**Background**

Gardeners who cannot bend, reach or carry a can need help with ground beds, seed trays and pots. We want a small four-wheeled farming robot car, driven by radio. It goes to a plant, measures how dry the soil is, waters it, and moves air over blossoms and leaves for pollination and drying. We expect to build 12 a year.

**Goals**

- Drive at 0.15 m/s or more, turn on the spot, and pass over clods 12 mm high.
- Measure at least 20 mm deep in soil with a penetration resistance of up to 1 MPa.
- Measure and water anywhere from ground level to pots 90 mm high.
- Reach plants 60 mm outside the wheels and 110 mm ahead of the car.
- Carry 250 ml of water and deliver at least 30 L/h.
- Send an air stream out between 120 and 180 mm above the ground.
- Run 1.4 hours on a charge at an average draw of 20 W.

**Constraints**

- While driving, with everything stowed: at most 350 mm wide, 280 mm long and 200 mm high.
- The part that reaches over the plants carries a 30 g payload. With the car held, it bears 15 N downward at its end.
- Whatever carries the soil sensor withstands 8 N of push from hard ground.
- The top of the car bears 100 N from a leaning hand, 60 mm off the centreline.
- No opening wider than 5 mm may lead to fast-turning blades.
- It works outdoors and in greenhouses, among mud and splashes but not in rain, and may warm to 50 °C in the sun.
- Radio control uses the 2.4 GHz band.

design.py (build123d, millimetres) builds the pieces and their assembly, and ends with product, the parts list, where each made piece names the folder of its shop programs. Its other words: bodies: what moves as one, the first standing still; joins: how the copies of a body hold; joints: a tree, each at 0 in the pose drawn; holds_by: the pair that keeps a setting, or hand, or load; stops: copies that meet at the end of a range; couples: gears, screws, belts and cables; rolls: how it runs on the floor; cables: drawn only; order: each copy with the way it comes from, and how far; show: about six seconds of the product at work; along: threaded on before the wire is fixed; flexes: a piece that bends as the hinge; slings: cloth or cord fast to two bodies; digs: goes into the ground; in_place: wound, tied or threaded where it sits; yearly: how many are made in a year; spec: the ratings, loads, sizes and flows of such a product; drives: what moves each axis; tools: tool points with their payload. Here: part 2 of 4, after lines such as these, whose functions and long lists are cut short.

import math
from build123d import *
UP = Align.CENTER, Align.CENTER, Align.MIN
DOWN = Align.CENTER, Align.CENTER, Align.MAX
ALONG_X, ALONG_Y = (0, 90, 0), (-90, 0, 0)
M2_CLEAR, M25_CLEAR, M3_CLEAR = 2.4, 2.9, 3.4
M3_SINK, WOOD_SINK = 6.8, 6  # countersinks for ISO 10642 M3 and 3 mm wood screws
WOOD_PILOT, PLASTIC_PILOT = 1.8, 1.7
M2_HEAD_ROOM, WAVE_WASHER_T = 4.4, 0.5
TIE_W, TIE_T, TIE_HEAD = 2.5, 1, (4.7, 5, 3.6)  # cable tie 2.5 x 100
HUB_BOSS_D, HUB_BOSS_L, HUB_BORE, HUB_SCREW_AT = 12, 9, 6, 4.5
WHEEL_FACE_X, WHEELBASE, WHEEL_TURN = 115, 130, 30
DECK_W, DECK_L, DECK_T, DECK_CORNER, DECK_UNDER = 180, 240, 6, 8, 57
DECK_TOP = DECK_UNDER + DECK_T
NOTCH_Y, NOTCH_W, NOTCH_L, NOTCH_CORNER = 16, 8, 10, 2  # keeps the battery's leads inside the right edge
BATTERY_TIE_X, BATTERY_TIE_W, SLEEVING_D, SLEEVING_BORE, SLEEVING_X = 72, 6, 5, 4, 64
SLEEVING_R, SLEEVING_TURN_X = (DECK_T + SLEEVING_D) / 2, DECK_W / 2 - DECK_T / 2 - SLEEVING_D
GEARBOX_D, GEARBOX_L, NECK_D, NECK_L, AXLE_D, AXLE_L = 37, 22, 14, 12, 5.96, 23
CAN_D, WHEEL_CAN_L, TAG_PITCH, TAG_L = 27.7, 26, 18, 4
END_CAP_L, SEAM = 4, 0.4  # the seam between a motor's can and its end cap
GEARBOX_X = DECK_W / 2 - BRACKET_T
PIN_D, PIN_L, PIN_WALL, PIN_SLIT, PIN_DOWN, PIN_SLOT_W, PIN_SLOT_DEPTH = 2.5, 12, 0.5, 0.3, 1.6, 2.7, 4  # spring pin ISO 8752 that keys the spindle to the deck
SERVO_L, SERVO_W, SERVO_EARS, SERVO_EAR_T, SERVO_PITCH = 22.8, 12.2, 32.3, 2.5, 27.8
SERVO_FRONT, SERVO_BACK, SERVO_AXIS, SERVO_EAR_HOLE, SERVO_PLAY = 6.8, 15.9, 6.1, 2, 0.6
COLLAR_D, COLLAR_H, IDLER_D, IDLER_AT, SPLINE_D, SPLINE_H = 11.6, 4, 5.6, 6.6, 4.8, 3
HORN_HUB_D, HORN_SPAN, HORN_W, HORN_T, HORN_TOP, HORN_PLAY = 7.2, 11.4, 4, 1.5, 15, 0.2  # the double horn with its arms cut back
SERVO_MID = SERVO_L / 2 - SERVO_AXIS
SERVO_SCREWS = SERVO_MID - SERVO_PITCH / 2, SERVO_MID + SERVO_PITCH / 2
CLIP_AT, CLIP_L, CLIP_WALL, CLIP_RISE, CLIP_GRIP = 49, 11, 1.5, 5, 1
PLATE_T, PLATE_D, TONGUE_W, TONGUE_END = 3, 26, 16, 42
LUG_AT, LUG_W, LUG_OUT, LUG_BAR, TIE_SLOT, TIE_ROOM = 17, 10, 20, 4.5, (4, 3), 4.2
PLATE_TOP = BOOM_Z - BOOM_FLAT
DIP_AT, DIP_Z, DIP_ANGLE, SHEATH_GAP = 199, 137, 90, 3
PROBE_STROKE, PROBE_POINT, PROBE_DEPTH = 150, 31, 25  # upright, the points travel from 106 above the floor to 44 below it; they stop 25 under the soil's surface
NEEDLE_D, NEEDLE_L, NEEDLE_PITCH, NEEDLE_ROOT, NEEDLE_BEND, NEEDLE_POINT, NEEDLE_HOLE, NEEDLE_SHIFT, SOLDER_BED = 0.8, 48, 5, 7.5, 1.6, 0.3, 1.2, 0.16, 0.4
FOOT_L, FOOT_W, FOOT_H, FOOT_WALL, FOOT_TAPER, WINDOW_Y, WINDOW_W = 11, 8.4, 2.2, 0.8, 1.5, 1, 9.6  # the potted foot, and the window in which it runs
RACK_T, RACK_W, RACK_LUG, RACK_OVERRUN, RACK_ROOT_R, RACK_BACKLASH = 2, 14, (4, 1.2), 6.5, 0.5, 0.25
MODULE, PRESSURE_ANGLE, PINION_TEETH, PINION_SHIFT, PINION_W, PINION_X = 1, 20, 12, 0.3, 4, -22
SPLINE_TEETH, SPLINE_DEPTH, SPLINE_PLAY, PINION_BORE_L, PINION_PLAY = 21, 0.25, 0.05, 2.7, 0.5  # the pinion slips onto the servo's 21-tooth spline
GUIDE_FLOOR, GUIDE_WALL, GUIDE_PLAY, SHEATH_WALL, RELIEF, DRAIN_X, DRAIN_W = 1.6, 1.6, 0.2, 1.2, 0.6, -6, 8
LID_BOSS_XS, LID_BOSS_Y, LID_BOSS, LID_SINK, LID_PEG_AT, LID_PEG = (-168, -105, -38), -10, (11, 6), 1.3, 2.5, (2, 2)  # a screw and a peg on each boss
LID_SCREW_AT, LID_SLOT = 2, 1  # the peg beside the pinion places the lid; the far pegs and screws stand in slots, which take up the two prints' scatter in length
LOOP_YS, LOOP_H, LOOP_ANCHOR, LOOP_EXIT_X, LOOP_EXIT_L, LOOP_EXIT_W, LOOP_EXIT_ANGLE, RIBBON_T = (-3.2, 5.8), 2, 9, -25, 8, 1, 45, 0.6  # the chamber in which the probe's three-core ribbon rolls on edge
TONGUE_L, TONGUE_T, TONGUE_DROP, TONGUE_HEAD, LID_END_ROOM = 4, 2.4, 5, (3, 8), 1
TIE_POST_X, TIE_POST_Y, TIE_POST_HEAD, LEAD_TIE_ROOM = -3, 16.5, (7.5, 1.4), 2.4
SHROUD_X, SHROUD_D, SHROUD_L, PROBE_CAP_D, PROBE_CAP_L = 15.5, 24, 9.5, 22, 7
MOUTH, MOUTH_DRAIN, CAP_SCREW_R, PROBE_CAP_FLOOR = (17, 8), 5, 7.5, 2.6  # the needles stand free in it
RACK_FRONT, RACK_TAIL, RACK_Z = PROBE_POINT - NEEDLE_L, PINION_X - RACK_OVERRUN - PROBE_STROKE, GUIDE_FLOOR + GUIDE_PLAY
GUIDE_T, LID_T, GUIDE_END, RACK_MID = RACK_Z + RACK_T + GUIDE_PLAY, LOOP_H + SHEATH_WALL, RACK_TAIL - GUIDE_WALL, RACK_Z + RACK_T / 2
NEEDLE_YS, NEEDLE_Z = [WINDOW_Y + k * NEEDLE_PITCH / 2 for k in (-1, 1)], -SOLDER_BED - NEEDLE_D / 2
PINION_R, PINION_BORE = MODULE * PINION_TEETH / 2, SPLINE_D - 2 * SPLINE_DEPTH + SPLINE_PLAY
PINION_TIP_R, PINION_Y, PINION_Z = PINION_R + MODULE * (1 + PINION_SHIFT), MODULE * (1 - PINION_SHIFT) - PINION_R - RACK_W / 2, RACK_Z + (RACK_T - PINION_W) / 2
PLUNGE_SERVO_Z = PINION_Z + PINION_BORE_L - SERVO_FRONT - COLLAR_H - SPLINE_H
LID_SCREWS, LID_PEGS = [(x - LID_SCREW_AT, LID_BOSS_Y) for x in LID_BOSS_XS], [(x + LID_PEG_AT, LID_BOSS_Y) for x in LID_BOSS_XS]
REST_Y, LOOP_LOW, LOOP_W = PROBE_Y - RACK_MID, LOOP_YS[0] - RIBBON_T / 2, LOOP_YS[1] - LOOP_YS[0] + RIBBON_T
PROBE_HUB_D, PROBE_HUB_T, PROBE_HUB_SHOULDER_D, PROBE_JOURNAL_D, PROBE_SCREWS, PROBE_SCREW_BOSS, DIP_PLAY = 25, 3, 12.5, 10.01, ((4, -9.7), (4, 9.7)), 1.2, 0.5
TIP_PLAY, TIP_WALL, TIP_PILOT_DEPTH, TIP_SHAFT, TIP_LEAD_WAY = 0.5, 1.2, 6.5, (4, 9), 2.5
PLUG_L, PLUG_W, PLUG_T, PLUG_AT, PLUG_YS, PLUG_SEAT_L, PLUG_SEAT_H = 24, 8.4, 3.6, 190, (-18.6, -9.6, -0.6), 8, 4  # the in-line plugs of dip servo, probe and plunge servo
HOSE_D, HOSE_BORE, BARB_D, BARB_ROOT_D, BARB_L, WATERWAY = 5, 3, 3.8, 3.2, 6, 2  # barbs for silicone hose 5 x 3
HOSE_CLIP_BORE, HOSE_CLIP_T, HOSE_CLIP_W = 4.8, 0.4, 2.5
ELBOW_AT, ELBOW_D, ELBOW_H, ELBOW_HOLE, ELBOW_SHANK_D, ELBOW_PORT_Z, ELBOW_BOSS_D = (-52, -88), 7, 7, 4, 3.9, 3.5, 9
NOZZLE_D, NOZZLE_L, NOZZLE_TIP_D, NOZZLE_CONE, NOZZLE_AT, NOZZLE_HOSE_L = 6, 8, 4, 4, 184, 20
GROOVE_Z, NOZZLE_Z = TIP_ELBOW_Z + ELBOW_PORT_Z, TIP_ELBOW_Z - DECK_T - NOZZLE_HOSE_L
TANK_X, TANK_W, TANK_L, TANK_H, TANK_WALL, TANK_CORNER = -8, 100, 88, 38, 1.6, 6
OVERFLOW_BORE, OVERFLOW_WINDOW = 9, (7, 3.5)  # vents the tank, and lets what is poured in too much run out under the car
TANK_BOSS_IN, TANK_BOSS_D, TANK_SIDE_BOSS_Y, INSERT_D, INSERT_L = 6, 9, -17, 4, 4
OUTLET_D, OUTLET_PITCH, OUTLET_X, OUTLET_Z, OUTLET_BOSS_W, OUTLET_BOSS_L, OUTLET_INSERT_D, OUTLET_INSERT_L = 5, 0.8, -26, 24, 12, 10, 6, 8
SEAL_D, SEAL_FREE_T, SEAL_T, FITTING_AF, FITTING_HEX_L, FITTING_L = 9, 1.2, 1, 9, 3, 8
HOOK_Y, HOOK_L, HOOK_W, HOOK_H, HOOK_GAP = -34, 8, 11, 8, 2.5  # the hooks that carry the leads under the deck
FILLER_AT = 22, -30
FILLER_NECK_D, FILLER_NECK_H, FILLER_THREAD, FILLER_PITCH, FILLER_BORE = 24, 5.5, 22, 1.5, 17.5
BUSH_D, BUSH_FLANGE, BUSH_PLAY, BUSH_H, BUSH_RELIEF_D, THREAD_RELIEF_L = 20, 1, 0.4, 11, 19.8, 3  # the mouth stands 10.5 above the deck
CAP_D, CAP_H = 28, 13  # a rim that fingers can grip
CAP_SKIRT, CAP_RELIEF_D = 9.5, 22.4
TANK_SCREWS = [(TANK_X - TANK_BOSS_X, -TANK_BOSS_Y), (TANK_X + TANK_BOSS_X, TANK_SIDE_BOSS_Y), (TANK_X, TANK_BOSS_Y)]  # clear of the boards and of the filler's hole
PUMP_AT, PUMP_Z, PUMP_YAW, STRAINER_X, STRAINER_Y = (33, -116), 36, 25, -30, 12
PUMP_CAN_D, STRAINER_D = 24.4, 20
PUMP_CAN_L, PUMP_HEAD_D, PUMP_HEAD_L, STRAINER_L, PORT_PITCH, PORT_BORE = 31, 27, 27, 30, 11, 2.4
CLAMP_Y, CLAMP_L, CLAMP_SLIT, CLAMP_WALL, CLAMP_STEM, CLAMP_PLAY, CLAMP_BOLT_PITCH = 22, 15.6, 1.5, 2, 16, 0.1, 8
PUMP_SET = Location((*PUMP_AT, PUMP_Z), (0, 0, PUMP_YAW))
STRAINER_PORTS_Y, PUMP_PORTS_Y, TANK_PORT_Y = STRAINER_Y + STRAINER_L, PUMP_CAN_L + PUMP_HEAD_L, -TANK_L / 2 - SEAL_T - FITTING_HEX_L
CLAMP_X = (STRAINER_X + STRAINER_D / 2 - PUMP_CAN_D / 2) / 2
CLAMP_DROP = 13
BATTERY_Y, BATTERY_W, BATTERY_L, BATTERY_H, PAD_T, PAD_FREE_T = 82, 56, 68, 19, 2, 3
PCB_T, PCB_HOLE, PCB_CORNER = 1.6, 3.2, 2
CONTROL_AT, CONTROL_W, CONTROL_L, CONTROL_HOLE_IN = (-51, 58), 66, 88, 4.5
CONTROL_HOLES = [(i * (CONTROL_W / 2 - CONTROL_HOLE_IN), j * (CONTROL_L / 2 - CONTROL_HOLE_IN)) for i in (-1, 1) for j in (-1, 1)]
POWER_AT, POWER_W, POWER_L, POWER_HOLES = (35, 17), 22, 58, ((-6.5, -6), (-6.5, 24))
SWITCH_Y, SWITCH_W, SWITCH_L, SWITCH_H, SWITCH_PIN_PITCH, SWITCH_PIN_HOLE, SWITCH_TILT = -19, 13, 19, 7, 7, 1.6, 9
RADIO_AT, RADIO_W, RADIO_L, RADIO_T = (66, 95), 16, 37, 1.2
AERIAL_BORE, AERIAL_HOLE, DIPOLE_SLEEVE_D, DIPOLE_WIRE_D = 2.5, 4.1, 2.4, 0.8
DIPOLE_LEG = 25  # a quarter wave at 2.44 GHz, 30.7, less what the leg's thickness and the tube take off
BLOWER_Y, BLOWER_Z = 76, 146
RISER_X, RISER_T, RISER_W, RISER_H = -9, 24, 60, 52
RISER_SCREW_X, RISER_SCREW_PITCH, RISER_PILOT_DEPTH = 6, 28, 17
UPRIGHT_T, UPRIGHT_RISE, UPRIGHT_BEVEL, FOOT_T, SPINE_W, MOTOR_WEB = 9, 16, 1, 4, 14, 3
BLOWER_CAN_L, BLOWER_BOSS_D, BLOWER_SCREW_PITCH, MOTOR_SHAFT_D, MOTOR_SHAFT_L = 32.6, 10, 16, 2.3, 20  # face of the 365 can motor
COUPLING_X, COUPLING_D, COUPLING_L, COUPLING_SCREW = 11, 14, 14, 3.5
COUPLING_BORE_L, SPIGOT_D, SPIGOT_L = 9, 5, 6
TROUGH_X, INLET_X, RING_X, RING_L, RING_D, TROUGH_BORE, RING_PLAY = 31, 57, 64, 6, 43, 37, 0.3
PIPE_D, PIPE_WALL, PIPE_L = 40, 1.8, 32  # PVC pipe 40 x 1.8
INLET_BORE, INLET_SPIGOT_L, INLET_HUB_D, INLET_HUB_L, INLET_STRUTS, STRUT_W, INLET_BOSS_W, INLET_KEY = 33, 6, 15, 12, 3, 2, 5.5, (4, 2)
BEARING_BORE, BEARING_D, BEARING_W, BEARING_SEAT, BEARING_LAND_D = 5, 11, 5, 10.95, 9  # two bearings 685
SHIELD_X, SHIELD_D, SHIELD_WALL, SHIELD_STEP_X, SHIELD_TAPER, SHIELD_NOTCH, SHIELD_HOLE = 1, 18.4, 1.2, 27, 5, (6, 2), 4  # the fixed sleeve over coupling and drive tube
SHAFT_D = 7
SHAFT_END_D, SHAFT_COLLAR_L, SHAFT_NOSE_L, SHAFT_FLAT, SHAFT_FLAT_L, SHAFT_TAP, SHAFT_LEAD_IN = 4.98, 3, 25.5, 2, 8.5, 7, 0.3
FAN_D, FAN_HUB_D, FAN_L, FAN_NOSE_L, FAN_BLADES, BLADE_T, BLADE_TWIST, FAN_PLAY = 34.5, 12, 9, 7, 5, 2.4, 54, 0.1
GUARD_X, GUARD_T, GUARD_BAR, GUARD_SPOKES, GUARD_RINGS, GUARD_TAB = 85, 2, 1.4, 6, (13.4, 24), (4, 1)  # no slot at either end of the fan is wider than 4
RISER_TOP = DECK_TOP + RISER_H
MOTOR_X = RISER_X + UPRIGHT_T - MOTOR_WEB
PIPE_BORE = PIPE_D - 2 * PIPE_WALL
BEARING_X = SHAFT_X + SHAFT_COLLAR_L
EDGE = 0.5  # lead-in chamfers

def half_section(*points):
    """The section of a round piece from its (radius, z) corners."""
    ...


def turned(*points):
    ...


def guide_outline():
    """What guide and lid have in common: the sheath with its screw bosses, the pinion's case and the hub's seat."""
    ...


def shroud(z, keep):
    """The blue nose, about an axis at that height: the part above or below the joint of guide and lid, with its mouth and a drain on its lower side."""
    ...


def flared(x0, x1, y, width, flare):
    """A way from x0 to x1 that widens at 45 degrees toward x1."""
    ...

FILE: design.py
def make_probe_guide():
    """The sheath in which the rack slides, with the plunge servo's seat beneath it. The rack never leaves its channel: its tail stops at the end wall, its lug at the step.
    Ahead of the pinion the floor is an open window, in which the needles touch nothing and can be rinsed."""
    ears, middle, recess = PLUNGE_SERVO_Z + SERVO_EAR_T, (PINION_X + SERVO_MID, PINION_Y), PINION_Z - 0.3
    channel, rails_end, rest, peg_hole = RACK_W + 2 * GUIDE_PLAY, SHROUD_X + GUIDE_WALL, PLATE_TOP - DIP_Z, LID_PEG[0] + GUIDE_PLAY
    with BuildPart() as guide:
        extrude(guide_outline(), amount=GUIDE_T)
        add(shroud(RACK_MID, Keep.BOTTOM))
        with BuildSketch(Plane.XY.offset(ears)), Locations(middle):
            RectangleRounded(SERVO_EARS + GUIDE_WALL, SERVO_W + SERVO_PLAY + 2 * GUIDE_WALL, 2)
        extrude(amount=recess - ears)
        with BuildSketch(Plane.YZ.offset(GUIDE_END)), Locations((rest, RACK_MID)):  # the tongue that drops into the boom plate's fork
            Rectangle(*TONGUE_HEAD, align=(Align.MIN, Align.CENTER))
            Polygon((0, -TONGUE_T / 2), (0, TONGUE_T / 2), (-PLATE_T, TONGUE_T / 2), (-TONGUE_DROP, EDGE), (-TONGUE_DROP, -EDGE), (-PLATE_T, -TONGUE_T / 2), align=None)
        extrude(amount=-TONGUE_L)
        with Locations((GUIDE_END, 0, GUIDE_T)):
            Box(LID_END_ROOM, RACK_W, LID_T, align=(Align.MAX, Align.CENTER, Align.MIN), mode=Mode.SUBTRACT)  # keeps the tongue's head off the lid's end
        with BuildSketch(), Locations((TIE_POST_X, TIE_POST_Y + TIE_W / 2 + EDGE)):  # the post to which the two moving leads are tied
            Rectangle(LUG_BAR, TIE_POST_Y, align=(Align.CENTER, Align.MAX))
            Rectangle(*TIE_POST_HEAD, align=(Align.CENTER, Align.MIN))
        extrude(amount=PLATE_T)
        with BuildSketch(Plane.XY.offset(GUIDE_FLOOR)):
            add(flared(RACK_TAIL, rails_end, 0, channel, 2 * EDGE))
            with Locations((RACK_TAIL, 0)):
                Rectangle(PROBE_STROKE + RACK_LUG[0], channel / 2 + RACK_LUG[1], align=Align.MIN)
            with Locations((DRAIN_X, -channel / 2)):
                Rectangle(DRAIN_W, PROBE_HUB_D, align=(Align.CENTER, Align.MAX))
                with GridLocations(DRAIN_W, 0, 2, 1):
                    Rectangle(2 * EDGE, 2 * EDGE, rotation=45)  # leads the teeth over the drain
        extrude(amount=GUIDE_T, mode=Mode.SUBTRACT)
        with BuildSketch(Plane.XY.offset(GUIDE_FLOOR)), Locations((RACK_TAIL, LOOP_LOW)):
            Rectangle(RACK_FRONT - RACK_TAIL, LOOP_W, align=Align.MIN)  # keeps off the rack's tracks
        extrude(amount=-RELIEF, mode=Mode.SUBTRACT)
        with BuildSketch(Plane.XY.offset(GUIDE_FLOOR)):
            add(flared(RACK_FRONT - FOOT_L - 1, rails_end, WINDOW_Y, WINDOW_W, 2 * EDGE))
        extrude(amount=-GUIDE_FLOOR - FOOT_H / 2 - 2 * EDGE, mode=Mode.SUBTRACT)
        with BuildSketch(Plane.XY.offset(ears)), Locations(middle):
            Rectangle(SERVO_L + SERVO_PLAY, SERVO_W + SERVO_PLAY)
        extrude(amount=SERVO_FRONT - SERVO_EAR_T + SERVO_PLAY / 2, mode=Mode.SUBTRACT)
        with BuildSketch(Plane.XY.offset(ears)), Locations(middle):
            Rectangle(SERVO_L + SERVO_PLAY + 2 * EDGE, SERVO_W + SERVO_PLAY + 2 * EDGE)
        extrude(amount=EDGE, taper=45, mode=Mode.SUBTRACT)
        with BuildSketch(Plane.XY.offset(ears)), Locations((PINION_X, PINION_Y)):
            Circle(COLLAR_D / 2 + GUIDE_PLAY)  # the servo's collar is the pilot
            with Locations((IDLER_AT, 0)):
                Circle(IDLER_D / 2 + SERVO_PLAY)
        extrude(amount=recess + GUIDE_PLAY - ears, mode=Mode.SUBTRACT)
        with Locations((PINION_X, PINION_Y, recess)):
            Cylinder(PINION_TIP_R + PINION_PLAY, GUIDE_T, align=UP, mode=Mode.SUBTRACT)
        with Locations(*[(PINION_X + x, PINION_Y, ears) for x in SERVO_SCREWS]):
            Cylinder(PLASTIC_PILOT / 2, TIP_PILOT_DEPTH, align=UP, mode=Mode.SUBTRACT)
        with Locations(*PROBE_SCREWS):
            Cylinder(M2_HEAD_ROOM / 2, PROBE_SCREW_BOSS, align=DOWN)
            Hole(M2_CLEAR / 2)
        with Locations(*LID_SCREWS):
            Hole(PLASTIC_PILOT / 2)
        with Locations((*LID_PEGS[-1], GUIDE_T)):
            CounterSinkHole(peg_hole / 2, peg_hole / 2 + SHAFT_LEAD_IN, GUIDE_T, 90)
        with BuildSketch(), Locations(*LID_PEGS[:-1]):
            SlotCenterToCenter(LID_SLOT, peg_hole)
        extrude(amount=GUIDE_T, mode=Mode.SUBTRACT)
        with BuildSketch(Plane.XY.offset(GUIDE_T)), Locations(*LID_PEGS[:-1]):
            SlotCenterToCenter(LID_SLOT, peg_hole + 2 * SHAFT_LEAD_IN)
        extrude(amount=-SHAFT_LEAD_IN, taper=45, mode=Mode.SUBTRACT)
    return guide.part


def make_probe_lid():
    """Shuts the sheath and seats on the hub's flange. The probe's ribbon rolls in its chamber, and is cemented in the slanted way out, which the rack's tail never passes."""
    with BuildPart() as lid:
        extrude(guide_outline(), amount=LID_T)
        with Locations((0, 0, LID_T)):
            Hole((PROBE_HUB_D + GUIDE_PLAY) / 2, SHEATH_WALL)
        chamfer(lid.faces().sort_by(Axis.Z)[-1].inner_wires()[0].edges(), SHAFT_LEAD_IN)
        add(shroud(RACK_MID - GUIDE_T, Keep.TOP))
        with Locations((RACK_TAIL, LOOP_LOW, 0)):
            Box(RACK_FRONT - RACK_TAIL, LOOP_W, LOOP_H, align=Align.MIN, mode=Mode.SUBTRACT)
            Box(SHROUD_X + GUIDE_WALL - RACK_TAIL, LOOP_W, RELIEF, align=Align.MIN, mode=Mode.SUBTRACT)  # keeps off the foot's solder joints
        with Locations(Location((LOOP_EXIT_X, LOOP_YS[1], 0), (0, 0, LOOP_EXIT_ANGLE))):
            Box(LOOP_EXIT_L, LOOP_EXIT_W, LOOP_H, align=(Align.MIN, Align.CENTER, Align.MIN), mode=Mode.SUBTRACT)
        with Locations((PINION_X, PINION_Y)):
            Cylinder(PINION_TIP_R + PINION_PLAY, PINION_Z + PINION_W + PINION_PLAY - GUIDE_T, align=UP, mode=Mode.SUBTRACT)
            Hole(M2_CLEAR)  # for the head of the pinion's screw
        with Locations(*PROBE_SCREWS):
            Hole(M2_CLEAR / 2)
        with Locations((*LID_SCREWS[-1], LID_T)):
            CounterBoreHole(M2_CLEAR / 2, M2_HEAD_ROOM / 2, LID_SINK)
        for width, depth in ((M2_CLEAR, LID_T), (M2_HEAD_ROOM, LID_SINK)):
            with BuildSketch(Plane.XY.offset(LID_T)), Locations(*LID_SCREWS[:-1]):
                SlotCenterToCenter(LID_SLOT, width)
            extrude(amount=-depth, mode=Mode.SUBTRACT)
        with Locations(*LID_PEGS):
            Cylinder(LID_PEG[0] / 2, LID_PEG[1], align=DOWN)
    return lid.part


def make_probe_cap():
    """The green guard round the needles' points. It ties the shroud's halves together, and its lower side is open, so that mud falls out."""
    with BuildPart() as cap:
        Cylinder(PROBE_CAP_D / 2, PROBE_CAP_L, align=UP)
        chamfer(cap.edges().group_by(Axis.Z)[-1], 1)
        with BuildSketch():
            RectangleRounded(*MOUTH, 2)
            Rectangle(PROBE_CAP_D, MOUTH_DRAIN, align=(Align.MAX, Align.CENTER))
        extrude(amount=PROBE_CAP_L, mode=Mode.SUBTRACT)
        with Locations((0, 0, PROBE_CAP_L)), GridLocations(0, 2 * CAP_SCREW_R, 1, 2):
            CounterBoreHole(M2_CLEAR / 2, M2_HEAD_ROOM / 2, PROBE_CAP_L - PROBE_CAP_FLOOR)
    return cap.part


def make_probe_board():
    """A rack routed from circuit board, so that it carries its own tracks from the needles at its foot to the lead at its tail. The teeth point to -y."""
    pitch, angle, edge = math.pi * MODULE, math.radians(PRESSURE_ANGLE), RACK_W / 2
    mouth = (pitch / 2 + RACK_BACKLASH) / 2 + MODULE * math.tan(angle)
    neck = RACK_ROOT_R * math.cos(angle)
    depth, lug = (mouth - neck) / math.tan(angle), RACK_TAIL + RACK_LUG[0]
    with BuildSketch() as gap:
        with BuildLine():
            Polyline((-neck, depth), (-mouth, 0), (mouth, 0), (neck, depth))
            RadiusArc((neck, depth), (-neck, depth), -RACK_ROOT_R)
        make_face()
    with BuildPart() as probe:
        with BuildSketch() as strip:
            Polygon((RACK_TAIL, -edge), (RACK_FRONT, -edge), (RACK_FRONT, edge), (lug, edge), (lug, edge + RACK_LUG[1]), (RACK_TAIL, edge + RACK_LUG[1]), align=None)
            fillet(strip.vertices().sort_by_distance((RACK_FRONT, edge, 0))[0], 1)
            with Locations((lug + RACK_ROOT_R, edge)):
                Circle(RACK_ROOT_R, mode=Mode.SUBTRACT)  # the cutter runs out under the lug
            with Locations(*[(PINION_X - k * pitch, -edge) for k in range(-1, math.ceil(PROBE_STROKE / pitch) + 2)]):
                add(gap.sketch, mode=Mode.SUBTRACT)
            with Locations(*[(RACK_FRONT - NEEDLE_ROOT + NEEDLE_SHIFT, y) for y in NEEDLE_YS]):
                Circle(NEEDLE_HOLE / 2, mode=Mode.SUBTRACT)
        extrude(amount=RACK_T)
    return probe.part


def make_needle():
    """An electrode: its bent root stands in a plated hole of the probe board, and its shank is soldered along a pad beneath."""
    root = RACK_FRONT - NEEDLE_ROOT
    with BuildPart() as needle:
        with BuildLine():
            FilletPolyline((root, 0, RACK_T), (root, 0, NEEDLE_Z), (PROBE_POINT, 0, NEEDLE_Z), radius=NEEDLE_BEND)
        with BuildSketch(Plane.XY.offset(RACK_T)), Locations((root, 0)):
            Circle(NEEDLE_D / 2)
        sweep()
        chamfer(needle.faces().filter_by(GeomType.PLANE).edges(), NEEDLE_POINT)
    return needle.part


def make_probe_foot():
    """A shell that is filled with epoxy and set over the needles' pads, so that the soil meets only the needles. Its rim is z = 0, and its tapered rear leads it into the guide's window."""
    half, rear = FOOT_W / 2, -FOOT_L
    with BuildPart() as foot:
        with BuildSketch():
            Polygon((0, -half), (0, half), (rear + FOOT_TAPER, half), (rear, half - FOOT_TAPER), (rear, FOOT_TAPER - half), (rear + FOOT_TAPER, -half), align=None)
        extrude(amount=-FOOT_H)
        with Locations((-FOOT_WALL, 0, 0)):
            Box(FOOT_L - FOOT_TAPER - FOOT_WALL, FOOT_W - 2 * FOOT_WALL, FOOT_H - FOOT_WALL, align=(Align.MAX, Align.CENTER, Align.MAX), mode=Mode.SUBTRACT)
        with GridLocations(0, NEEDLE_PITCH, 1, 2):
            Box(4 * FOOT_WALL, NEEDLE_HOLE, FOOT_H - FOOT_WALL, align=DOWN, mode=Mode.SUBTRACT)
    return foot.part


def serration(play=0.0):
    """The corners of a servo's spline, with a tooth along +x."""
    corners = [((SPLINE_D + play) / 2 - k % 2 * SPLINE_DEPTH, k * math.pi / SPLINE_TEETH) for k in range(2 * SPLINE_TEETH)]
    return [(radius * math.cos(angle), radius * math.sin(angle)) for radius, angle in corners]


def make_pinion():
    """Involute teeth, one of them along +y; the spline's bore opens at z = 0."""
    angle = math.radians(PRESSURE_ANGLE)
    base, root = PINION_R * math.cos(angle), PINION_TIP_R - 2.25 * MODULE
    half = (math.pi / 2 + 2 * PINION_SHIFT * math.tan(angle)) / PINION_TEETH + math.tan(angle) - angle

    def flank(radius, side):
        roll = math.acos(min(base / radius, 1))
        turn = side * (half - math.tan(roll) + roll)
        return radius * math.cos(turn), radius * math.sin(turn)

    with BuildSketch() as tooth:
        with BuildLine():
            for side in (-1, 1):
                Spline(*[flank(base + (PINION_TIP_R - base) * (k / 5) ** 2, side) for k in range(6)])
            Polyline(flank(base, -1), (0, 0), flank(base, 1))
            ThreePointArc(flank(PINION_TIP_R, -1), (PINION_TIP_R, 0), flank(PINION_TIP_R, 1))
        make_face()
    with BuildPart() as pinion:
        with BuildSketch():
            Circle(root)
            with PolarLocations(0, PINION_TEETH, 90):
                add(tooth.sketch)
        extrude(amount=PINION_W)
        revolve(half_section((0, 0), (PINION_BORE / 2 + EDGE, 0), (PINION_BORE / 2, EDGE), (PINION_BORE / 2, PINION_BORE_L), (M2_CLEAR / 2, PINION_BORE_L),
                             (M2_CLEAR / 2, PINION_W), (0, PINION_W)), Axis.Z, mode=Mode.SUBTRACT)
        with BuildSketch():
            Polygon(*serration(2 * SPLINE_PLAY), align=None)
        extrude(amount=PINION_BORE_L, mode=Mode.SUBTRACT)
    return pinion.part


def make_nozzle():
    """The hose is pushed down to the shoulder at z = 0."""
    return turned((WATERWAY / 2, -NOZZLE_L), (NOZZLE_TIP_D / 2, -NOZZLE_L), (NOZZLE_D / 2, NOZZLE_CONE - NOZZLE_L), (NOZZLE_D / 2, 0), (BARB_ROOT_D / 2, 0),
                  (BARB_ROOT_D / 2, BARB_L / 2), (BARB_D / 2, BARB_L / 2), (BARB_ROOT_D / 2, BARB_L), (WATERWAY / 2, BARB_L))


# Water


def make_tank():
    """Holds 250 ml; its top, which lies against the deck, is z = 0."""
    outlet = Plane.XZ.offset(TANK_L / 2)
    with BuildPart() as tank:
        with BuildSketch(), Locations((TANK_X, 0)):
            RectangleRounded(TANK_W, TANK_L, TANK_CORNER)
        extrude(amount=-TANK_H)
        fillet(tank.edges().group_by(Axis.Z)[0], 2)
        with BuildSketch(Plane.XY.offset(-TANK_WALL)), Locations((TANK_X, 0)):
            RectangleRounded(TANK_W - 2 * TANK_WALL, TANK_L - 2 * TANK_WALL, TANK_CORNER - TANK_WALL)
        extrude(amount=2 * TANK_WALL - TANK_H, mode=Mode.SUBTRACT)
        with Locations((TANK_X, 0, 0)):
            Cylinder(OVERFLOW_BORE / 2 + TANK_WALL, TANK_H, align=DOWN)  # the overflow pipe, which also stays the floor
        with Locations((TANK_X, 0, -TANK_WALL)):
            Cylinder(OVERFLOW_BORE / 2, TANK_H, align=DOWN, mode=Mode.SUBTRACT)
            Box(OVERFLOW_WINDOW[0], 2 * OVERFLOW_BORE, OVERFLOW_WINDOW[1], align=DOWN, mode=Mode.SUBTRACT)
        with Locations(*TANK_SCREWS):
            Cylinder(TANK_BOSS_D / 2 + EDGE, 2 * INSERT_L, align=DOWN)
            Hole(INSERT_D / 2, INSERT_L + 2)
        with BuildSketch(Plane((TANK_X, HOOK_Y, 0), x_dir=(1, 0, 0), z_dir=(0, -1, 0))):
            wall, lip = TANK_W / 2, TANK_W / 2 + HOOK_W
            Polygon((wall, -HOOK_H - TANK_WALL), (lip + TANK_WALL, -HOOK_H - TANK_WALL), (lip + TANK_WALL, -HOOK_GAP), (lip, -HOOK_GAP), (lip, -HOOK_H), (wall, -HOOK_H), align=None)
            mirror(about=Plane.YZ)
        extrude(amount=HOOK_L / 2, both=True)
        with Locations(FILLER_AT):
            Cylinder(FILLER_NECK_D / 2, FILLER_NECK_H, align=UP)
            Cylinder((BUSH_D + BUSH_PLAY) / 2, 2 * FILLER_NECK_H, mode=Mode.SUBTRACT)
        with BuildSketch(outlet), Locations((OUTLET_X, -TANK_H)):
            Rectangle(OUTLET_BOSS_W, OUTLET_BOSS_W, align=(Align.CENTER, Align.MIN))
        extrude(amount=-OUTLET_BOSS_L)
        with Locations(outlet), Locations((OUTLET_X, OUTLET_Z - DECK_UNDER)):
            Hole(OUTLET_INSERT_D / 2, OUTLET_BOSS_L)
    return tank.part


def make_filler_bush():
    """A bottle neck, M22 x 1.5; its flange lies on the tank's neck at z = 0."""
    thread, body, bore, foot, relief = FILLER_THREAD / 2, BUSH_D / 2, FILLER_BORE / 2, -FILLER_NECK_H - TANK_WALL, BUSH_FLANGE + THREAD_RELIEF_L
    return turned((bore, foot), (body - EDGE, foot), (body, foot + EDGE), (body, 0), (FILLER_NECK_D / 2, 0), (FILLER_NECK_D / 2, BUSH_FLANGE), (BUSH_RELIEF_D / 2, BUSH_FLANGE),
                  (BUSH_RELIEF_D / 2, relief), (thread, relief), (thread, BUSH_H - 2 * EDGE), (thread - 2 * EDGE, BUSH_H), (bore, BUSH_H))


def make_filler_cap():
    """M22 x 1.5 inside a knurled rim; it seats on the neck at z = 0."""
    thread, relief, top = FILLER_THREAD / 2, CAP_RELIEF_D / 2, CAP_H - CAP_SKIRT
    return turned((0, 0), (relief, 0), (relief, -THREAD_RELIEF_L), (thread, -THREAD_RELIEF_L), (thread, -CAP_SKIRT), (CAP_D / 2 - EDGE, -CAP_SKIRT), (CAP_D / 2, EDGE - CAP_SKIRT),
                  (CAP_D / 2, top - EDGE), (CAP_D / 2 - EDGE, top), (0, top))


def make_pump_clamp():
    """Two collars on one stem; the bolts between them draw the slit shut. The axes of pump and strainer lie in z = 0, along y."""
    with BuildPart() as clamp:
        with BuildSketch(Plane.XZ):
            with Locations((CLAMP_X, -CLAMP_DROP)):
                Rectangle(CLAMP_STEM, DECK_UNDER - PUMP_Z + CLAMP_DROP, align=(Align.CENTER, Align.MIN))
            for x, d in ((STRAINER_X, STRAINER_D), (0, PUMP_CAN_D)):
                with Locations((x, 0)):
                    Circle(d / 2 + CLAMP_WALL)
                    Circle((d + CLAMP_PLAY) / 2, mode=Mode.SUBTRACT)
        extrude(amount=CLAMP_L / 2, both=True)
        chamfer([edge for face in clamp.faces().filter_by(Axis.Y) for wire in face.inner_wires() for edge in wire.edges()], EDGE)
        with Locations((CLAMP_X, 0)):
            Box(CLAMP_STEM, CLAMP_L, CLAMP_SLIT, mode=Mode.SUBTRACT)
        with Locations((CLAMP_X, 0)), GridLocations(0, CLAMP_BOLT_PITCH, 1, 2):
            Hole(M3_CLEAR / 2)
    return clamp.part


# Blower


def make_riser():
    with BuildPart() as riser:
        Box(RISER_T, RISER_W, RISER_H, align=UP)
        for z in (0, RISER_H):
            with Locations((RISER_SCREW_X - RISER_X - RISER_T / 2, 0, z)), GridLocations(0, RISER_SCREW_PITCH, 1, 2):
                Cylinder(WOOD_PILOT / 2, 2 * RISER_PILOT_DEPTH, mode=Mode.SUBTRACT)
    return riser.part

def make_blower_frame():
    """Upright, foot, spine, trough and pipe ring in one; the blower's axis is x."""
    floor, face, end = RISER_TOP - BLOWER_Z, RISER_X + UPRIGHT_T, RING_X + RING_L
    with BuildPart() as frame:
        with BuildSketch(Plane.YZ.offset(RISER_X)) as upright:
            with Locations((0, floor)):
                Rectangle(RISER_W, UPRIGHT_RISE - floor, align=(Align.CENTER, Align.MIN))
            fillet(upright.vertices().group_by(Axis.Y)[-1], 2)
        extrude(amount=UPRIGHT_T)
        chamfer([edge for edge in frame.faces().sort_by(Axis.X)[-1].edges() if edge.center().Z > floor + EDGE], UPRIGHT_BEVEL)
        with BuildSketch(Plane.YZ.offset(RISER_X)):  # the back is cored out round the motor's collar and its rib
            with Locations((0, floor + MOTOR_WEB)):
                RectangleRounded(RISER_W - 2 * MOTOR_WEB, UPRIGHT_RISE - floor - 2 * MOTOR_WEB, 2, align=(Align.CENTER, Align.MIN))
            Circle(UPRIGHT_RISE, mode=Mode.SUBTRACT)
            Rectangle(MOTOR_WEB, RISER_W, mode=Mode.SUBTRACT)
        extrude(amount=UPRIGHT_T - MOTOR_WEB, mode=Mode.SUBTRACT)
        with Locations((RISER_X, 0, floor)):
            Box(RISER_T, RISER_W, FOOT_T, align=(Align.MIN, Align.CENTER, Align.MIN))
        with BuildSketch(Plane.XZ):
            Polygon((face, floor), (RISER_X + RISER_T, floor), (end, -RING_D / 2 - 2), (end, -TROUGH_BORE / 2), (face, -TROUGH_BORE / 2), align=None)
        extrude(amount=SPINE_W / 2, both=True)
        with BuildSketch(Plane.YZ.offset(TROUGH_X)):
            Circle(RING_D / 2 - EDGE)
            Circle(TROUGH_BORE / 2, mode=Mode.SUBTRACT)
            Rectangle(RING_D, RING_D, align=(Align.CENTER, Align.MIN), mode=Mode.SUBTRACT)
        extrude(amount=INLET_X - TROUGH_X)
        with BuildSketch(Plane.YZ.offset(RING_X)):
            Circle(RING_D / 2)
        extrude(amount=RING_L)
        with BuildSketch(Plane.YZ.offset(INLET_X)):
            Circle((PIPE_D + RING_PLAY) / 2)
        extrude(amount=PIPE_L, mode=Mode.SUBTRACT)
        with Locations(Location((end, 0, 0), ALONG_X)):
            Cone((PIPE_D + RING_PLAY) / 2, (PIPE_D + RING_PLAY) / 2 + EDGE, EDGE, align=DOWN, mode=Mode.SUBTRACT)
        with Locations((INLET_X, 0, -TROUGH_BORE / 2)):
            Box(INLET_KEY[1], INLET_KEY[0], 3, align=(Align.MIN, Align.CENTER, Align.MAX))  # clocks the inlet
        with Locations(Location((RING_X + RING_L / 2, 0, 0), ALONG_Y)):
            Cylinder(M2_CLEAR / 2, RING_D, align=UP, mode=Mode.SUBTRACT)
        with BuildSketch(Plane.YZ.offset(MOTOR_X)):
            Circle((CAN_D + 2 * RING_PLAY) / 2)
        extrude(amount=-UPRIGHT_T, mode=Mode.SUBTRACT)
        with BuildSketch(Plane.YZ.offset(MOTOR_X)):
            Circle(BLOWER_BOSS_D / 2 + 0.1)
            with GridLocations(BLOWER_SCREW_PITCH, 0, 2, 1):
                Circle(M25_CLEAR / 2)
        extrude(amount=MOTOR_WEB, mode=Mode.SUBTRACT)
        with Locations((RISER_SCREW_X, 0, floor + FOOT_T)), GridLocations(0, RISER_SCREW_PITCH, 1, 2):
            CounterSinkHole(M3_CLEAR / 2, WOOD_SINK / 2, FOOT_T, 90)
    return frame.part


def make_coupling():
    """A set screw holds it on the motor's shaft, and the drive tube is stretched over its spigot."""
    out, bore, spigot, top = COUPLING_D / 2, MOTOR_SHAFT_D / 2, SPIGOT_D / 2, COUPLING_L + SPIGOT_L
    with BuildPart() as coupling:
        revolve(half_section((bore + SHAFT_LEAD_IN, 0), (out - EDGE, 0), (out, EDGE), (out, COUPLING_L - EDGE), (out - EDGE, COUPLING_L), (spigot, COUPLING_L), (spigot, top - EDGE),
                             (spigot - EDGE, top), (0, top), (0, COUPLING_BORE_L), (bore, COUPLING_BORE_L), (bore, SHAFT_LEAD_IN)), Axis.Z)
        with Locations((0, 0, COUPLING_SCREW)):
            Cylinder(1.5, COUPLING_D, rotation=ALONG_X, align=UP, mode=Mode.SUBTRACT)  # M3
    return coupling.part


def make_fan_shaft():
    """The shoulder that meets the drive tube is z = 0; the fan's flat faces +x."""
    end, top = SHAFT_END_D / 2, SHAFT_COLLAR_L + SHAFT_NOSE_L
    with BuildPart() as shaft:
        revolve(half_section((0, -SPIGOT_L), (end - SHAFT_LEAD_IN, -SPIGOT_L), (end, SHAFT_LEAD_IN - SPIGOT_L), (end, 0), (SHAFT_D / 2, 0), (SHAFT_D / 2, SHAFT_COLLAR_L),
                             (end, SHAFT_COLLAR_L), (end, top - SHAFT_LEAD_IN), (end - SHAFT_LEAD_IN, top), (0, top)), Axis.Z)
        with Locations((SHAFT_FLAT, 0, top)):
            Box(SHAFT_D, SHAFT_D, SHAFT_FLAT_L, align=(Align.MIN, Align.CENTER, Align.MAX), mode=Mode.SUBTRACT)
        with Locations((0, 0, top)):
            Hole(1, SHAFT_TAP)  # M2
    return shaft.part


def make_blower_inlet():
    """A guarded ring whose struts carry the fan's two bearings. The pipe's screw goes into the strut along +x, and the frame's key into the notch at -y."""
    ring, spigot, hub = RING_X - INLET_X, (PIPE_BORE - RING_PLAY) / 2, BEARING_X - INLET_X
    top, boss = ring + INLET_SPIGOT_L, GUARD_RINGS[1] / 2 - GUARD_BAR / 2
    wide, neck, mouth, step = SHIELD_D / 2, INLET_HUB_D / 2, SHIELD_X - INLET_X, SHIELD_STEP_X - INLET_X
    with BuildPart() as inlet:
        revolve(half_section((INLET_BORE / 2 + 1, 0), (PIPE_D / 2, 0), (PIPE_D / 2, ring), (spigot, ring), (spigot, top - EDGE), (spigot - EDGE, top),
                             (INLET_BORE / 2, top), (INLET_BORE / 2, 1)), Axis.Z)
        with BuildSketch():
            with PolarLocations(0, INLET_STRUTS):
                Rectangle(spigot, STRUT_W, align=(Align.MIN, Align.CENTER))
        extrude(amount=ring)
        with BuildSketch():
            Circle((GUARD_RINGS[1] + GUARD_BAR) / 2)
            Circle((GUARD_RINGS[1] - GUARD_BAR) / 2, mode=Mode.SUBTRACT)
        extrude(amount=GUARD_T)
        with Locations((boss, 0, top)):
            Box(spigot - 1 - boss, INLET_BOSS_W, INLET_SPIGOT_L + EDGE, align=(Align.MIN, Align.CENTER, Align.MAX))
        with Locations((0, 0, hub)):
            Cylinder(INLET_HUB_D / 2, INLET_HUB_L, align=UP)
        revolve(half_section((wide - SHIELD_WALL, mouth), (wide, mouth), (wide, step), (neck, step + SHIELD_TAPER), (neck, hub),
                             (neck - SHIELD_WALL, hub), (neck - SHIELD_WALL, step + SHIELD_TAPER), (wide - SHIELD_WALL, step)), Axis.Z)  # the sleeve over coupling and drive tube
        with Locations((0, 0, mouth)):
            Box(PIPE_D, *SHIELD_NOTCH, align=UP, mode=Mode.SUBTRACT)  # clears the heads of the motor's screws
        with Locations(Location((0, 0, COUPLING_X + COUPLING_SCREW - INLET_X), ALONG_Y)):
            Cylinder(SHIELD_HOLE / 2, SHIELD_D, align=UP, mode=Mode.SUBTRACT)  # passes the set screw and its key
        with Locations(Location((0, 0, hub), (180, 0, 0))):
            CounterSinkHole(BEARING_SEAT / 2, BEARING_SEAT / 2 + EDGE, 2 * BEARING_W, 90)
        Hole(BEARING_LAND_D / 2)
        with Locations(Location((boss, 0, ring + RING_L / 2), ALONG_X)):
            Cylinder(PLASTIC_PILOT / 2, PIPE_D, align=UP, mode=Mode.SUBTRACT)
        with Locations((0, RING_PLAY - TROUGH_BORE / 2, 0)):
            Box(INLET_KEY[0] + RING_PLAY, PIPE_D, INLET_KEY[1] + RING_PLAY, align=(Align.CENTER, Align.MAX, Align.MIN), mode=Mode.SUBTRACT)
    return inlet.part


def make_fan():
    """Its nose bears on the bearing's inner ring at z = 0; a D bore keys it to the shaft."""
    with BuildPart() as blade:
        for k in range(4):
            with BuildSketch(Plane.XY.offset(FAN_NOSE_L + k * FAN_L / 3)):
                Rectangle(FAN_D / 2 - 0.1, BLADE_T, rotation=-k * BLADE_TWIST / 3, align=(Align.MIN, Align.CENTER))
                Circle(FAN_HUB_D / 2 - 1, mode=Mode.SUBTRACT)
        loft()
    with BuildPart() as fan:
        Cylinder(SHAFT_D / 2, FAN_NOSE_L, align=UP)
        with Locations((0, 0, FAN_NOSE_L)):
            Cylinder(FAN_HUB_D / 2, FAN_L, align=UP)
        with PolarLocations(0, FAN_BLADES):
            add(blade.part)
        Hole((BEARING_BORE + FAN_PLAY) / 2, FAN_NOSE_L + 1)
        with BuildSketch():
            Circle((BEARING_BORE + FAN_PLAY) / 2)
            with Locations((SHAFT_FLAT + FAN_PLAY, 0)):
                Rectangle(SHAFT_D, SHAFT_D, align=(Align.MIN, Align.CENTER), mode=Mode.SUBTRACT)
        extrude(amount=FAN_NOSE_L + FAN_L, mode=Mode.SUBTRACT)
    return fan.part


def make_blower_pipe():
    with BuildPart() as pipe:
        Cylinder(PIPE_D / 2, PIPE_L, align=UP)
        Hole(PIPE_BORE / 2)
        with Locations((0, 0, RING_L / 2)):
            Cylinder(M2_CLEAR / 2, PIPE_D, rotation=ALONG_X, align=UP, mode=Mode.SUBTRACT)
    return pipe.part


def make_fan_guard():
    """A grille at the bottom of a sleeve; three tabs stop it on the pipe's mouth."""
    rim, mouth = (PIPE_BORE - RING_PLAY) / 2, RING_X + PIPE_L - GUARD_X
    with BuildPart() as guard:
        with BuildSketch():
            Circle(rim)
            Circle(rim - GUARD_BAR, mode=Mode.SUBTRACT)
        extrude(amount=mouth)
        chamfer(guard.edges().group_by(Axis.Z)[0].sort_by(SortBy.RADIUS)[-1], EDGE)
        with BuildSketch():
            for d in GUARD_RINGS[::-1]:
                Circle((d + GUARD_BAR) / 2)
                Circle((d - GUARD_BAR) / 2, mode=Mode.SUBTRACT)
            with PolarLocations(0, GUARD_SPOKES):
                Rectangle(rim - GUARD_BAR / 2, GUARD_BAR, align=(Align.MIN, Align.CENTER))
        extrude(amount=GUARD_T)
        with BuildSketch(Plane.XY.offset(mouth)), PolarLocations(rim - GUARD_BAR, 3):
            Rectangle(PIPE_WALL + GUARD_BAR, GUARD_TAB[0], align=(Align.MIN, Align.CENTER))
        extrude(amount=GUARD_TAB[1])
    return guard.part


# Circuit boards


def make_control_board():
    with BuildPart() as board:
        with BuildSketch():
            RectangleRounded(CONTROL_W, CONTROL_L, PCB_CORNER)
            with Locations(*CONTROL_HOLES):
                Circle(PCB_HOLE / 2, mode=Mode.SUBTRACT)
        extrude(amount=PCB_T)
    return board.part


def make_power_board():
    with BuildPart() as board:
        with BuildSketch():
            RectangleRounded(POWER_W, POWER_L, PCB_CORNER)
            with Locations(*POWER_HOLES):
                Circle(PCB_HOLE / 2, mode=Mode.SUBTRACT)
            with Locations((0, SWITCH_Y)), GridLocations(0, SWITCH_PIN_PITCH, 1, 2):
                Circle(SWITCH_PIN_HOLE / 2, mode=Mode.SUBTRACT)
        extrude(amount=PCB_T)
    return board.part


# Bought units


def make_gearbox():
    """The face that seats on the bracket is z = 0; the neck is M14 x 1."""
    with BuildPart() as gearbox:
        Cylinder(GEARBOX_D / 2, GEARBOX_L, align=DOWN)
        fillet(gearbox.edges().filter_by(GeomType.CIRCLE), 1)
        Cylinder(NECK_D / 2, NECK_L, align=UP)
        chamfer(gearbox.edges().group_by(Axis.Z)[-1], EDGE)
        with Locations((0, 0, NECK_L)):
            Hole(HUB_BORE / 2 + 0.01, NECK_L + 10)
    return gearbox.part


def motor_can(length):
    """A round can behind z = 0 with its rear bearing and two solder tags."""
    with BuildPart() as can:
        Cylinder(CAN_D / 2, length, align=DOWN)
        fillet(can.edges().group_by(Axis.Z)[0], 1)
        with BuildSketch(Plane.XY.offset(END_CAP_L - length)):
            Circle(CAN_D)
            Circle(CAN_D / 2 - SEAM, mode=Mode.SUBTRACT)
        extrude(amount=SEAM, both=True, mode=Mode.SUBTRACT)
        with Locations((0, 0, -length)):
            Cylinder(4, 2, align=DOWN)
            with GridLocations(TAG_PITCH, 0, 2, 1):
                Box(0.5, 3, TAG_L, align=DOWN)
    return can.part


def make_wheel_motor():
    return motor_can(WHEEL_CAN_L)


def make_wheel_shaft():
    """A 6 mm shaft with an M3 cross hole."""
    with BuildPart() as shaft:
        with Locations((0, 0, NECK_L + AXLE_L)):
            Cylinder(AXLE_D / 2, NECK_L + AXLE_L + 9.9, align=DOWN)
        chamfer(shaft.edges().group_by(Axis.Z)[-1], EDGE)
        with Locations((0, 0, WHEEL_FACE_X + HUB_SCREW_AT - GEARBOX_X)):
            Cylinder(1.5, 2 * AXLE_D, rotation=ALONG_X, mode=Mode.SUBTRACT)
    return shaft.part


def make_blower_motor():
    with BuildPart() as motor:
        add(motor_can(BLOWER_CAN_L))
        Cylinder(BLOWER_BOSS_D / 2, 2, align=UP)
        Hole(MOTOR_SHAFT_D / 2 + 0.02, 10)
        with GridLocations(BLOWER_SCREW_PITCH, 0, 2, 1):
            Hole(1.25, 4)  # M2.5
    return motor.part


def make_blower_motor_shaft():
    with BuildPart() as shaft:
        with Locations((0, 0, MOTOR_SHAFT_L)):
            Cylinder(MOTOR_SHAFT_D / 2 - 0.005, MOTOR_SHAFT_L + 9.9, align=DOWN)
        chamfer(shaft.edges().group_by(Axis.Z)[-1], 0.2)
    return shaft.part


def make_servo_case():
    """The ears' underside is z = 0, the output points to +z and the long end to +y."""
    with BuildPart() as case:
        with BuildSketch(Plane.XY.offset(-SERVO_BACK)), Locations((0, SERVO_MID)):
            RectangleRounded(SERVO_W, SERVO_L, 0.6)
        extrude(amount=SERVO_BACK + SERVO_FRONT)
        with BuildSketch():
            with Locations((0, SERVO_MID)):
                RectangleRounded(SERVO_W, SERVO_EARS, 1)
            with Locations(*[(0, y) for y in SERVO_SCREWS]):
                Circle(SERVO_EAR_HOLE / 2, mode=Mode.SUBTRACT)
        extrude(amount=SERVO_EAR_T)
        with BuildSketch(Plane.XY.offset(SERVO_FRONT)):
            Circle(COLLAR_D / 2)
            with Locations((0, IDLER_AT)):
                Circle(IDLER_D / 2)
        extrude(amount=COLLAR_H)
        with Locations((0, 0, SERVO_FRONT + COLLAR_H)):
            Hole(SPLINE_D / 2 + 0.05, COLLAR_H)
    return case.part


def make_servo_output():
    """Tapped M2 for its centre screw."""
    with BuildPart() as output:
        with Locations((0, 0, SERVO_FRONT + 0.1)):
            Cylinder(SPLINE_D / 2, COLLAR_H - 0.1, align=UP)
        with BuildSketch(Plane.XY.offset(SERVO_FRONT + COLLAR_H)):
            Polygon(*serration(), align=None)
        extrude(amount=SPLINE_H)
        with Locations((0, 0, SERVO_FRONT + COLLAR_H + SPLINE_H)):
            Hole(1, 5)
    return output.part


def make_lead_plug():
    """A servo's keyed plug in the socket of its extension lead, along x."""
    with BuildPart() as plug:
        with Locations((-PLUG_L / 2, 0, 0)):
            Box(0.7 * PLUG_L, PLUG_W, PLUG_T, align=(Align.MIN, Align.CENTER, Align.MIN))
        with Locations((0, 0, PLUG_T / 2)):
            Box(PLUG_L, PLUG_W - 1, PLUG_T - 1)
    return plug.part


def make_servo_horn():
    """A two-armed horn along x, with the head of its screw."""
    spline_top = SERVO_FRONT + COLLAR_H + SPLINE_H
    with BuildPart() as horn:
        with Locations((0, 0, HORN_TOP)):
            Cylinder(HORN_HUB_D / 2, HORN_TOP - spline_top + SPLINE_H - EDGE, align=DOWN)
            Box(HORN_SPAN, HORN_W, HORN_T, align=DOWN)
            Cylinder(1.8, 1, align=UP)
        with BuildSketch(Plane.XY.offset(spline_top)):
            Polygon(*serration(), align=None)
        extrude(amount=-SPLINE_H, mode=Mode.SUBTRACT)
    return horn.part


def barb(z):
    """The section of a hose barb that stands on z."""
    return half_section((0, z), (BARB_ROOT_D / 2, z), (BARB_ROOT_D / 2, z + BARB_L / 2), (BARB_D / 2, z + BARB_L / 2), (BARB_ROOT_D / 2, z + BARB_L), (0, z + BARB_L))


def ported(diameter, length):
    """A round body on z = 0 with two hose barbs on its top."""
    with BuildPart() as port:
        revolve(barb(length), Axis.Z)
    with BuildPart() as body:
        Cylinder(diameter / 2, length, align=UP)
        fillet(body.edges().filter_by(GeomType.CIRCLE), 1.5)
        with GridLocations(0, PORT_PITCH, 1, 2):
            add(port.part)
            with Locations((0, 0, length + BARB_L)):
                Hole(PORT_BORE / 2, BARB_L + length / 2)
        with Locations((0, 0, length / 2)):
            Cylinder(diameter / 2 - 2, length / 3, mode=Mode.SUBTRACT)
    return body.part


def make_pump_motor():
    with BuildPart() as motor:
        Cylinder(PUMP_CAN_D / 2, PUMP_CAN_L, align=UP)
        fillet(motor.edges().group_by(Axis.Z)[0], 1)
        with BuildSketch():
            Circle(PUMP_CAN_D / 2 - END_CAP_L / 3)
            Circle(PUMP_CAN_D / 2 - END_CAP_L / 3 - 2 * SEAM, mode=Mode.SUBTRACT)
        extrude(amount=SEAM, mode=Mode.SUBTRACT)
        Cylinder(3, 1.2, align=DOWN)
        with Locations((0, -7, 0)), GridLocations(PORT_PITCH, 0, 2, 1):
            Box(2, 0.5, 2, align=DOWN)
    return motor.part


def make_pump_head():
    return ported(PUMP_HEAD_D, PUMP_HEAD_L)


def make_strainer():
    return ported(STRAINER_D, STRAINER_L)


def make_tank_barb():
    """M5, with its sealing face at z = 0."""
    with BuildPart() as fitting:
        with BuildSketch():
            RegularPolygon(FITTING_AF / 2, 6, major_radius=False)
        extrude(amount=FITTING_HEX_L)
        Cylinder(OUTLET_D / 2, FITTING_L, align=DOWN)
        revolve(barb(FITTING_HEX_L), Axis.Z)
        Hole(PORT_BORE / 2)
    return fitting.part


def hose(*corners, radius):
    """Along straights with rounded corners."""
    corners = [Vector(corner) for corner in corners]
    with BuildPart() as tube:
        with BuildLine():
            FilletPolyline(*corners, radius=radius)
        with BuildSketch(Plane(corners[0], z_dir=corners[1] - corners[0])):
            Circle(HOSE_D / 2)
            Circle(HOSE_BORE / 2, mode=Mode.SUBTRACT)
        sweep()
    return tube.part


def make_suction_hose():
    """From the strainer's lower barb down to the tank's."""
    return hose(*[spot(PUMP_SET, STRAINER_X, STRAINER_PORTS_Y + y, -PORT_PITCH / 2) for y in (0, 2 * BARB_L)],
                *[(OUTLET_X, TANK_PORT_Y - y, OUTLET_Z) for y in (2 * BARB_L, 0)], radius=4 * HOSE_D)


def make_link_hose():
    """A half turn from the strainer's upper barb to the pump's."""
    radius = -STRAINER_X / 2 - EDGE
    turn = PUMP_PORTS_Y + BARB_L + radius
    return hose(*[spot(PUMP_SET, x, y, PORT_PITCH / 2) for x, y in ((STRAINER_X, STRAINER_PORTS_Y), (STRAINER_X, turn), (0, turn), (0, PUMP_PORTS_Y))], radius=radius)


def make_delivery_hose():
    """From the pump's lower barb, between the two other hoses and past the left wheel motor, up to the elbow in the deck."""
    return hose(*[spot(PUMP_SET, 0, PUMP_PORTS_Y + y, -PORT_PITCH / 2) for y in (0, 26)], (ELBOW_AT[0] + 18, ELBOW_AT[1] + 2, PUMP_Z), (*ELBOW_AT, PUMP_Z), (*ELBOW_AT, DECK_UNDER), radius=11)


def make_boom_hose():
    """From the deck's elbow in a free loop round the front of the post, then along the boom's groove to the tip's elbow. The swing slackens the loop."""
    return hose(*[(ELBOW_AT[0] + x, ELBOW_AT[1], DECK_TOP + ELBOW_PORT_Z) for x in (ELBOW_D / 2, 20)], spot(BOOM, 12, -20, 112), spot(BOOM, 33, 0, GROOVE_Z - 4.5),
                *[spot(BOOM, x, 0, GROOVE_Z) for x in (CLIP_AT + 1, NOZZLE_AT - ELBOW_D / 2)], radius=4 * HOSE_D)


def make_hose_clip():
    """A spring band about z, with its two ears at +x."""
    with BuildPart() as clip:
        with BuildSketch():
            Circle(HOSE_CLIP_BORE / 2 + HOSE_CLIP_T)
            with PolarLocations(HOSE_CLIP_BORE / 2, 2, -20, 80):
                Rectangle(2, HOSE_CLIP_T, align=(Align.MIN, Align.CENTER))
            Circle(HOSE_CLIP_BORE / 2, mode=Mode.SUBTRACT)
        extrude(amount=HOSE_CLIP_W / 2, both=True)
    return clip.part


def make_deck_elbow():
    """Its body stands on the panel at z = 0; one barb reaches through the panel, the other points to +x."""
    with BuildPart() as port:
        revolve(barb(0), Axis.Z)
    with BuildPart() as elbow:
        Cylinder(ELBOW_D / 2, ELBOW_H, align=UP)
        fillet(elbow.edges().group_by(Axis.Z)[-1], 1.5)
        Cylinder(ELBOW_SHANK_D / 2, DECK_T, align=DOWN)
        with Locations(Location((0, 0, -DECK_T), (180, 0, 0)), Location((ELBOW_D / 2 - EDGE, 0, ELBOW_PORT_Z), ALONG_X)):
            add(port.part)
        with Locations((0, 0, ELBOW_PORT_Z)):
            Sphere(PORT_BORE / 2 + 0.2, mode=Mode.SUBTRACT)
            Cylinder(PORT_BORE / 2, 4 * BARB_L, align=DOWN, mode=Mode.SUBTRACT)
        with Locations(Location((0, 0, ELBOW_PORT_Z), ALONG_X)):
            Cylinder(PORT_BORE / 2, 4 * BARB_L, align=UP, mode=Mode.SUBTRACT)
    return elbow.part


def make_battery():
    with BuildPart() as battery:
        with BuildSketch(Plane.XZ):
            SlotOverall(BATTERY_W, BATTERY_H)
        extrude(amount=BATTERY_L / 2, both=True)
        fillet(battery.faces().filter_by(Axis.Y).edges(), 2)
    return battery.part


def make_radio():
    with BuildPart() as radio:
        Box(RADIO_W, RADIO_L, RADIO_T, align=UP)
        with Locations((0, 3, RADIO_T)):
            Box(RADIO_W - 4, 18, 1.2, align=UP)
        with Locations((0, 3 - RADIO_L / 2, RADIO_T)):
            Box(10, 6, 3, align=UP)  # socket for the serial lead
        with Locations((0, RADIO_L / 2 - 3, RADIO_T)):
            Cylinder(1.2, 1.5, align=UP)  # U.FL socket
    return radio.part


def make_dipole():
    """Fed at its middle: the coaxial line runs up inside the sleeve, which is soldered to its braid, and its core goes on as the upper leg."""
    with BuildPart() as dipole:
        Cylinder(DIPOLE_SLEEVE_D / 2, DIPOLE_LEG, align=UP)
        Cylinder(DIPOLE_WIRE_D / 2, 2 * DIPOLE_LEG, align=UP)
    return dipole.part


def make_switch_housing():
    with BuildPart() as housing:
        Box(SWITCH_W, SWITCH_L, SWITCH_H, align=UP)
        fillet(housing.edges().filter_by(Axis.Z), 1)
        with Locations((0, 0, 1.5)):
            Box(SWITCH_W - 3, SWITCH_L - 3, SWITCH_H, align=UP, mode=Mode.SUBTRACT)
        with Locations((0, 0, SWITCH_H - 1.5)):
            Cylinder(0.65, SWITCH_W - 1, rotation=ALONG_X, mode=Mode.SUBTRACT)
        with GridLocations(0, SWITCH_PIN_PITCH, 1, 2):
            Cylinder(SWITCH_PIN_HOLE / 2 - 0.15, PCB_T + 1.5, align=DOWN)
    return housing.part


def make_switch_rocker():
    """Pivots about x."""
    half = SWITCH_L / 2 - 2.3
    with BuildPart() as rocker:
        with BuildSketch(Plane.YZ):
            Polygon((0, 2.3), (-half, 3.4), (-half, -2.9), (0, -3.2), (half, -2.9), (half, 3.4), align=None)
        extrude(amount=SWITCH_W / 2 - 1.7, both=True)
        Cylinder(0.6, SWITCH_W - 1.2, rotation=ALONG_X)
    return rocker.part


def drawn_tie(width, height):
    """A cable tie about x, drawn closed round a bundle whose lower outer edge is the x axis; its head lies on top."""
    with BuildPart() as tie:
        with BuildSketch(Plane.YZ), Locations((width / 2, height / 2)):
            RectangleRounded(width + 2 * TIE_T, height + 2 * TIE_T, TIE_T)
            Rectangle(width, height, mode=Mode.SUBTRACT)
        extrude(amount=TIE_W / 2, both=True)
        with Locations((0, width / 2, height + 0.6 * TIE_T)):
            Box(*TIE_HEAD, align=UP)
    return tie.part


def make_cable_tie():
    """Round the lug's bar and three leads."""
    return drawn_tie(LUG_BAR, PLATE_T + TIE_ROOM)


def make_lead_tie():
    """Round a post and the two leads that cross the dip joint."""
    return drawn_tie(LUG_BAR, PLATE_T + LEAD_TIE_ROOM)


def make_battery_tie():
    """Through the deck, round both legs of the battery's sleeving."""
    return drawn_tie(BATTERY_TIE_W, DECK_T + 2 * SLEEVING_D)


def make_battery_sleeving():
    """Along the deck's underside, through its notch and back along its top."""
    middle = DECK_UNDER + DECK_T / 2
    with BuildPart() as sleeving:
        with BuildLine(Plane.XZ.offset(-NOTCH_Y)):
            for z in (middle - SLEEVING_R, middle + SLEEVING_R):
                Line((SLEEVING_X, z), (SLEEVING_TURN_X, z))
            ThreePointArc((SLEEVING_TURN_X, middle - SLEEVING_R), (SLEEVING_TURN_X + SLEEVING_R, middle), (SLEEVING_TURN_X, middle + SLEEVING_R))
        with BuildSketch(Plane.YZ.offset(SLEEVING_X)), Locations((NOTCH_Y, middle - SLEEVING_R)):
            Circle(SLEEVING_D / 2)
            Circle(SLEEVING_BORE / 2, mode=Mode.SUBTRACT)
        sweep()
    return sleeving.part


# Standard parts


def ring(bore, outside, length):
    with BuildPart() as piece:
        Cylinder(outside / 2, length, align=UP)
        Hole(bore / 2)
    return piece.part


def hex_nut(d, across, thick):
    with BuildPart() as nut:
        with BuildSketch():
            RegularPolygon(across / 2, 6, major_radius=False)
            Circle(d / 2, mode=Mode.SUBTRACT)
        extrude(amount=thick)
    return nut.part


def lock_nut(d, across, thick, height):
    """ISO 10511: a hexagon under the collar of its nylon ring."""
    with BuildPart() as nut:
        add(hex_nut(d, across, thick))
        revolve(half_section((d / 2, thick), (0.47 * across, thick), (0.4 * across, height), (d / 2, height)), Axis.Z)
    return nut.part


def make_spring_pin():
    with BuildPart() as pin:
        with Locations((0, 0, -PIN_L / 2)):
            Cylinder(PIN_D / 2, PIN_L)
            chamfer(pin.edges().filter_by(GeomType.CIRCLE), EDGE, 0.5 * PIN_WALL)
            Cylinder(PIN_D / 2 - PIN_WALL, PIN_L, mode=Mode.SUBTRACT)
        with Locations((0, -PIN_D / 2, -PIN_L / 2)):
            Box(PIN_SLIT, PIN_D, PIN_L, mode=Mode.SUBTRACT)
    return pin.part


def screw(d, length, head_d, head_h, kind="pan", point=0.0):
    """A "pan" or "sunk" screw along -z; point is the length of a self-tapping tip."""
    tip = [(0.1 * d, -length), (d / 2, point - length)] if point else [(0.38 * d, -length), (d / 2, 0.12 * d - length)]
    head = {"pan": [(d / 2, 0), (head_d / 2, 0), (head_d / 2, 0.45 * head_h), (0.3 * head_d, head_h), (0, head_h)],
            "sunk": [(d / 2, -head_h), (head_d / 2, 0), (0, 0)]}[kind]
    with BuildPart() as piece:
        revolve(half_section((0, -length), *tip, *head), Axis.Z)
        with BuildSketch(Plane.XY.offset(head[-1][1])):
            if kind == "pan" or point:
                Rectangle(0.9 * d, 0.22 * d)
                Rectangle(0.22 * d, 0.9 * d)
            else:
                RegularPolygon(d / 3, 6, major_radius=False)
        extrude(amount=-0.4 * d, mode=Mode.SUBTRACT)
    return piece.part


def heat_set_insert(d, outside, length):
    with BuildPart() as insert:
        Cylinder(outside / 2, length, align=DOWN)
        Hole(d / 2)
    return insert.part
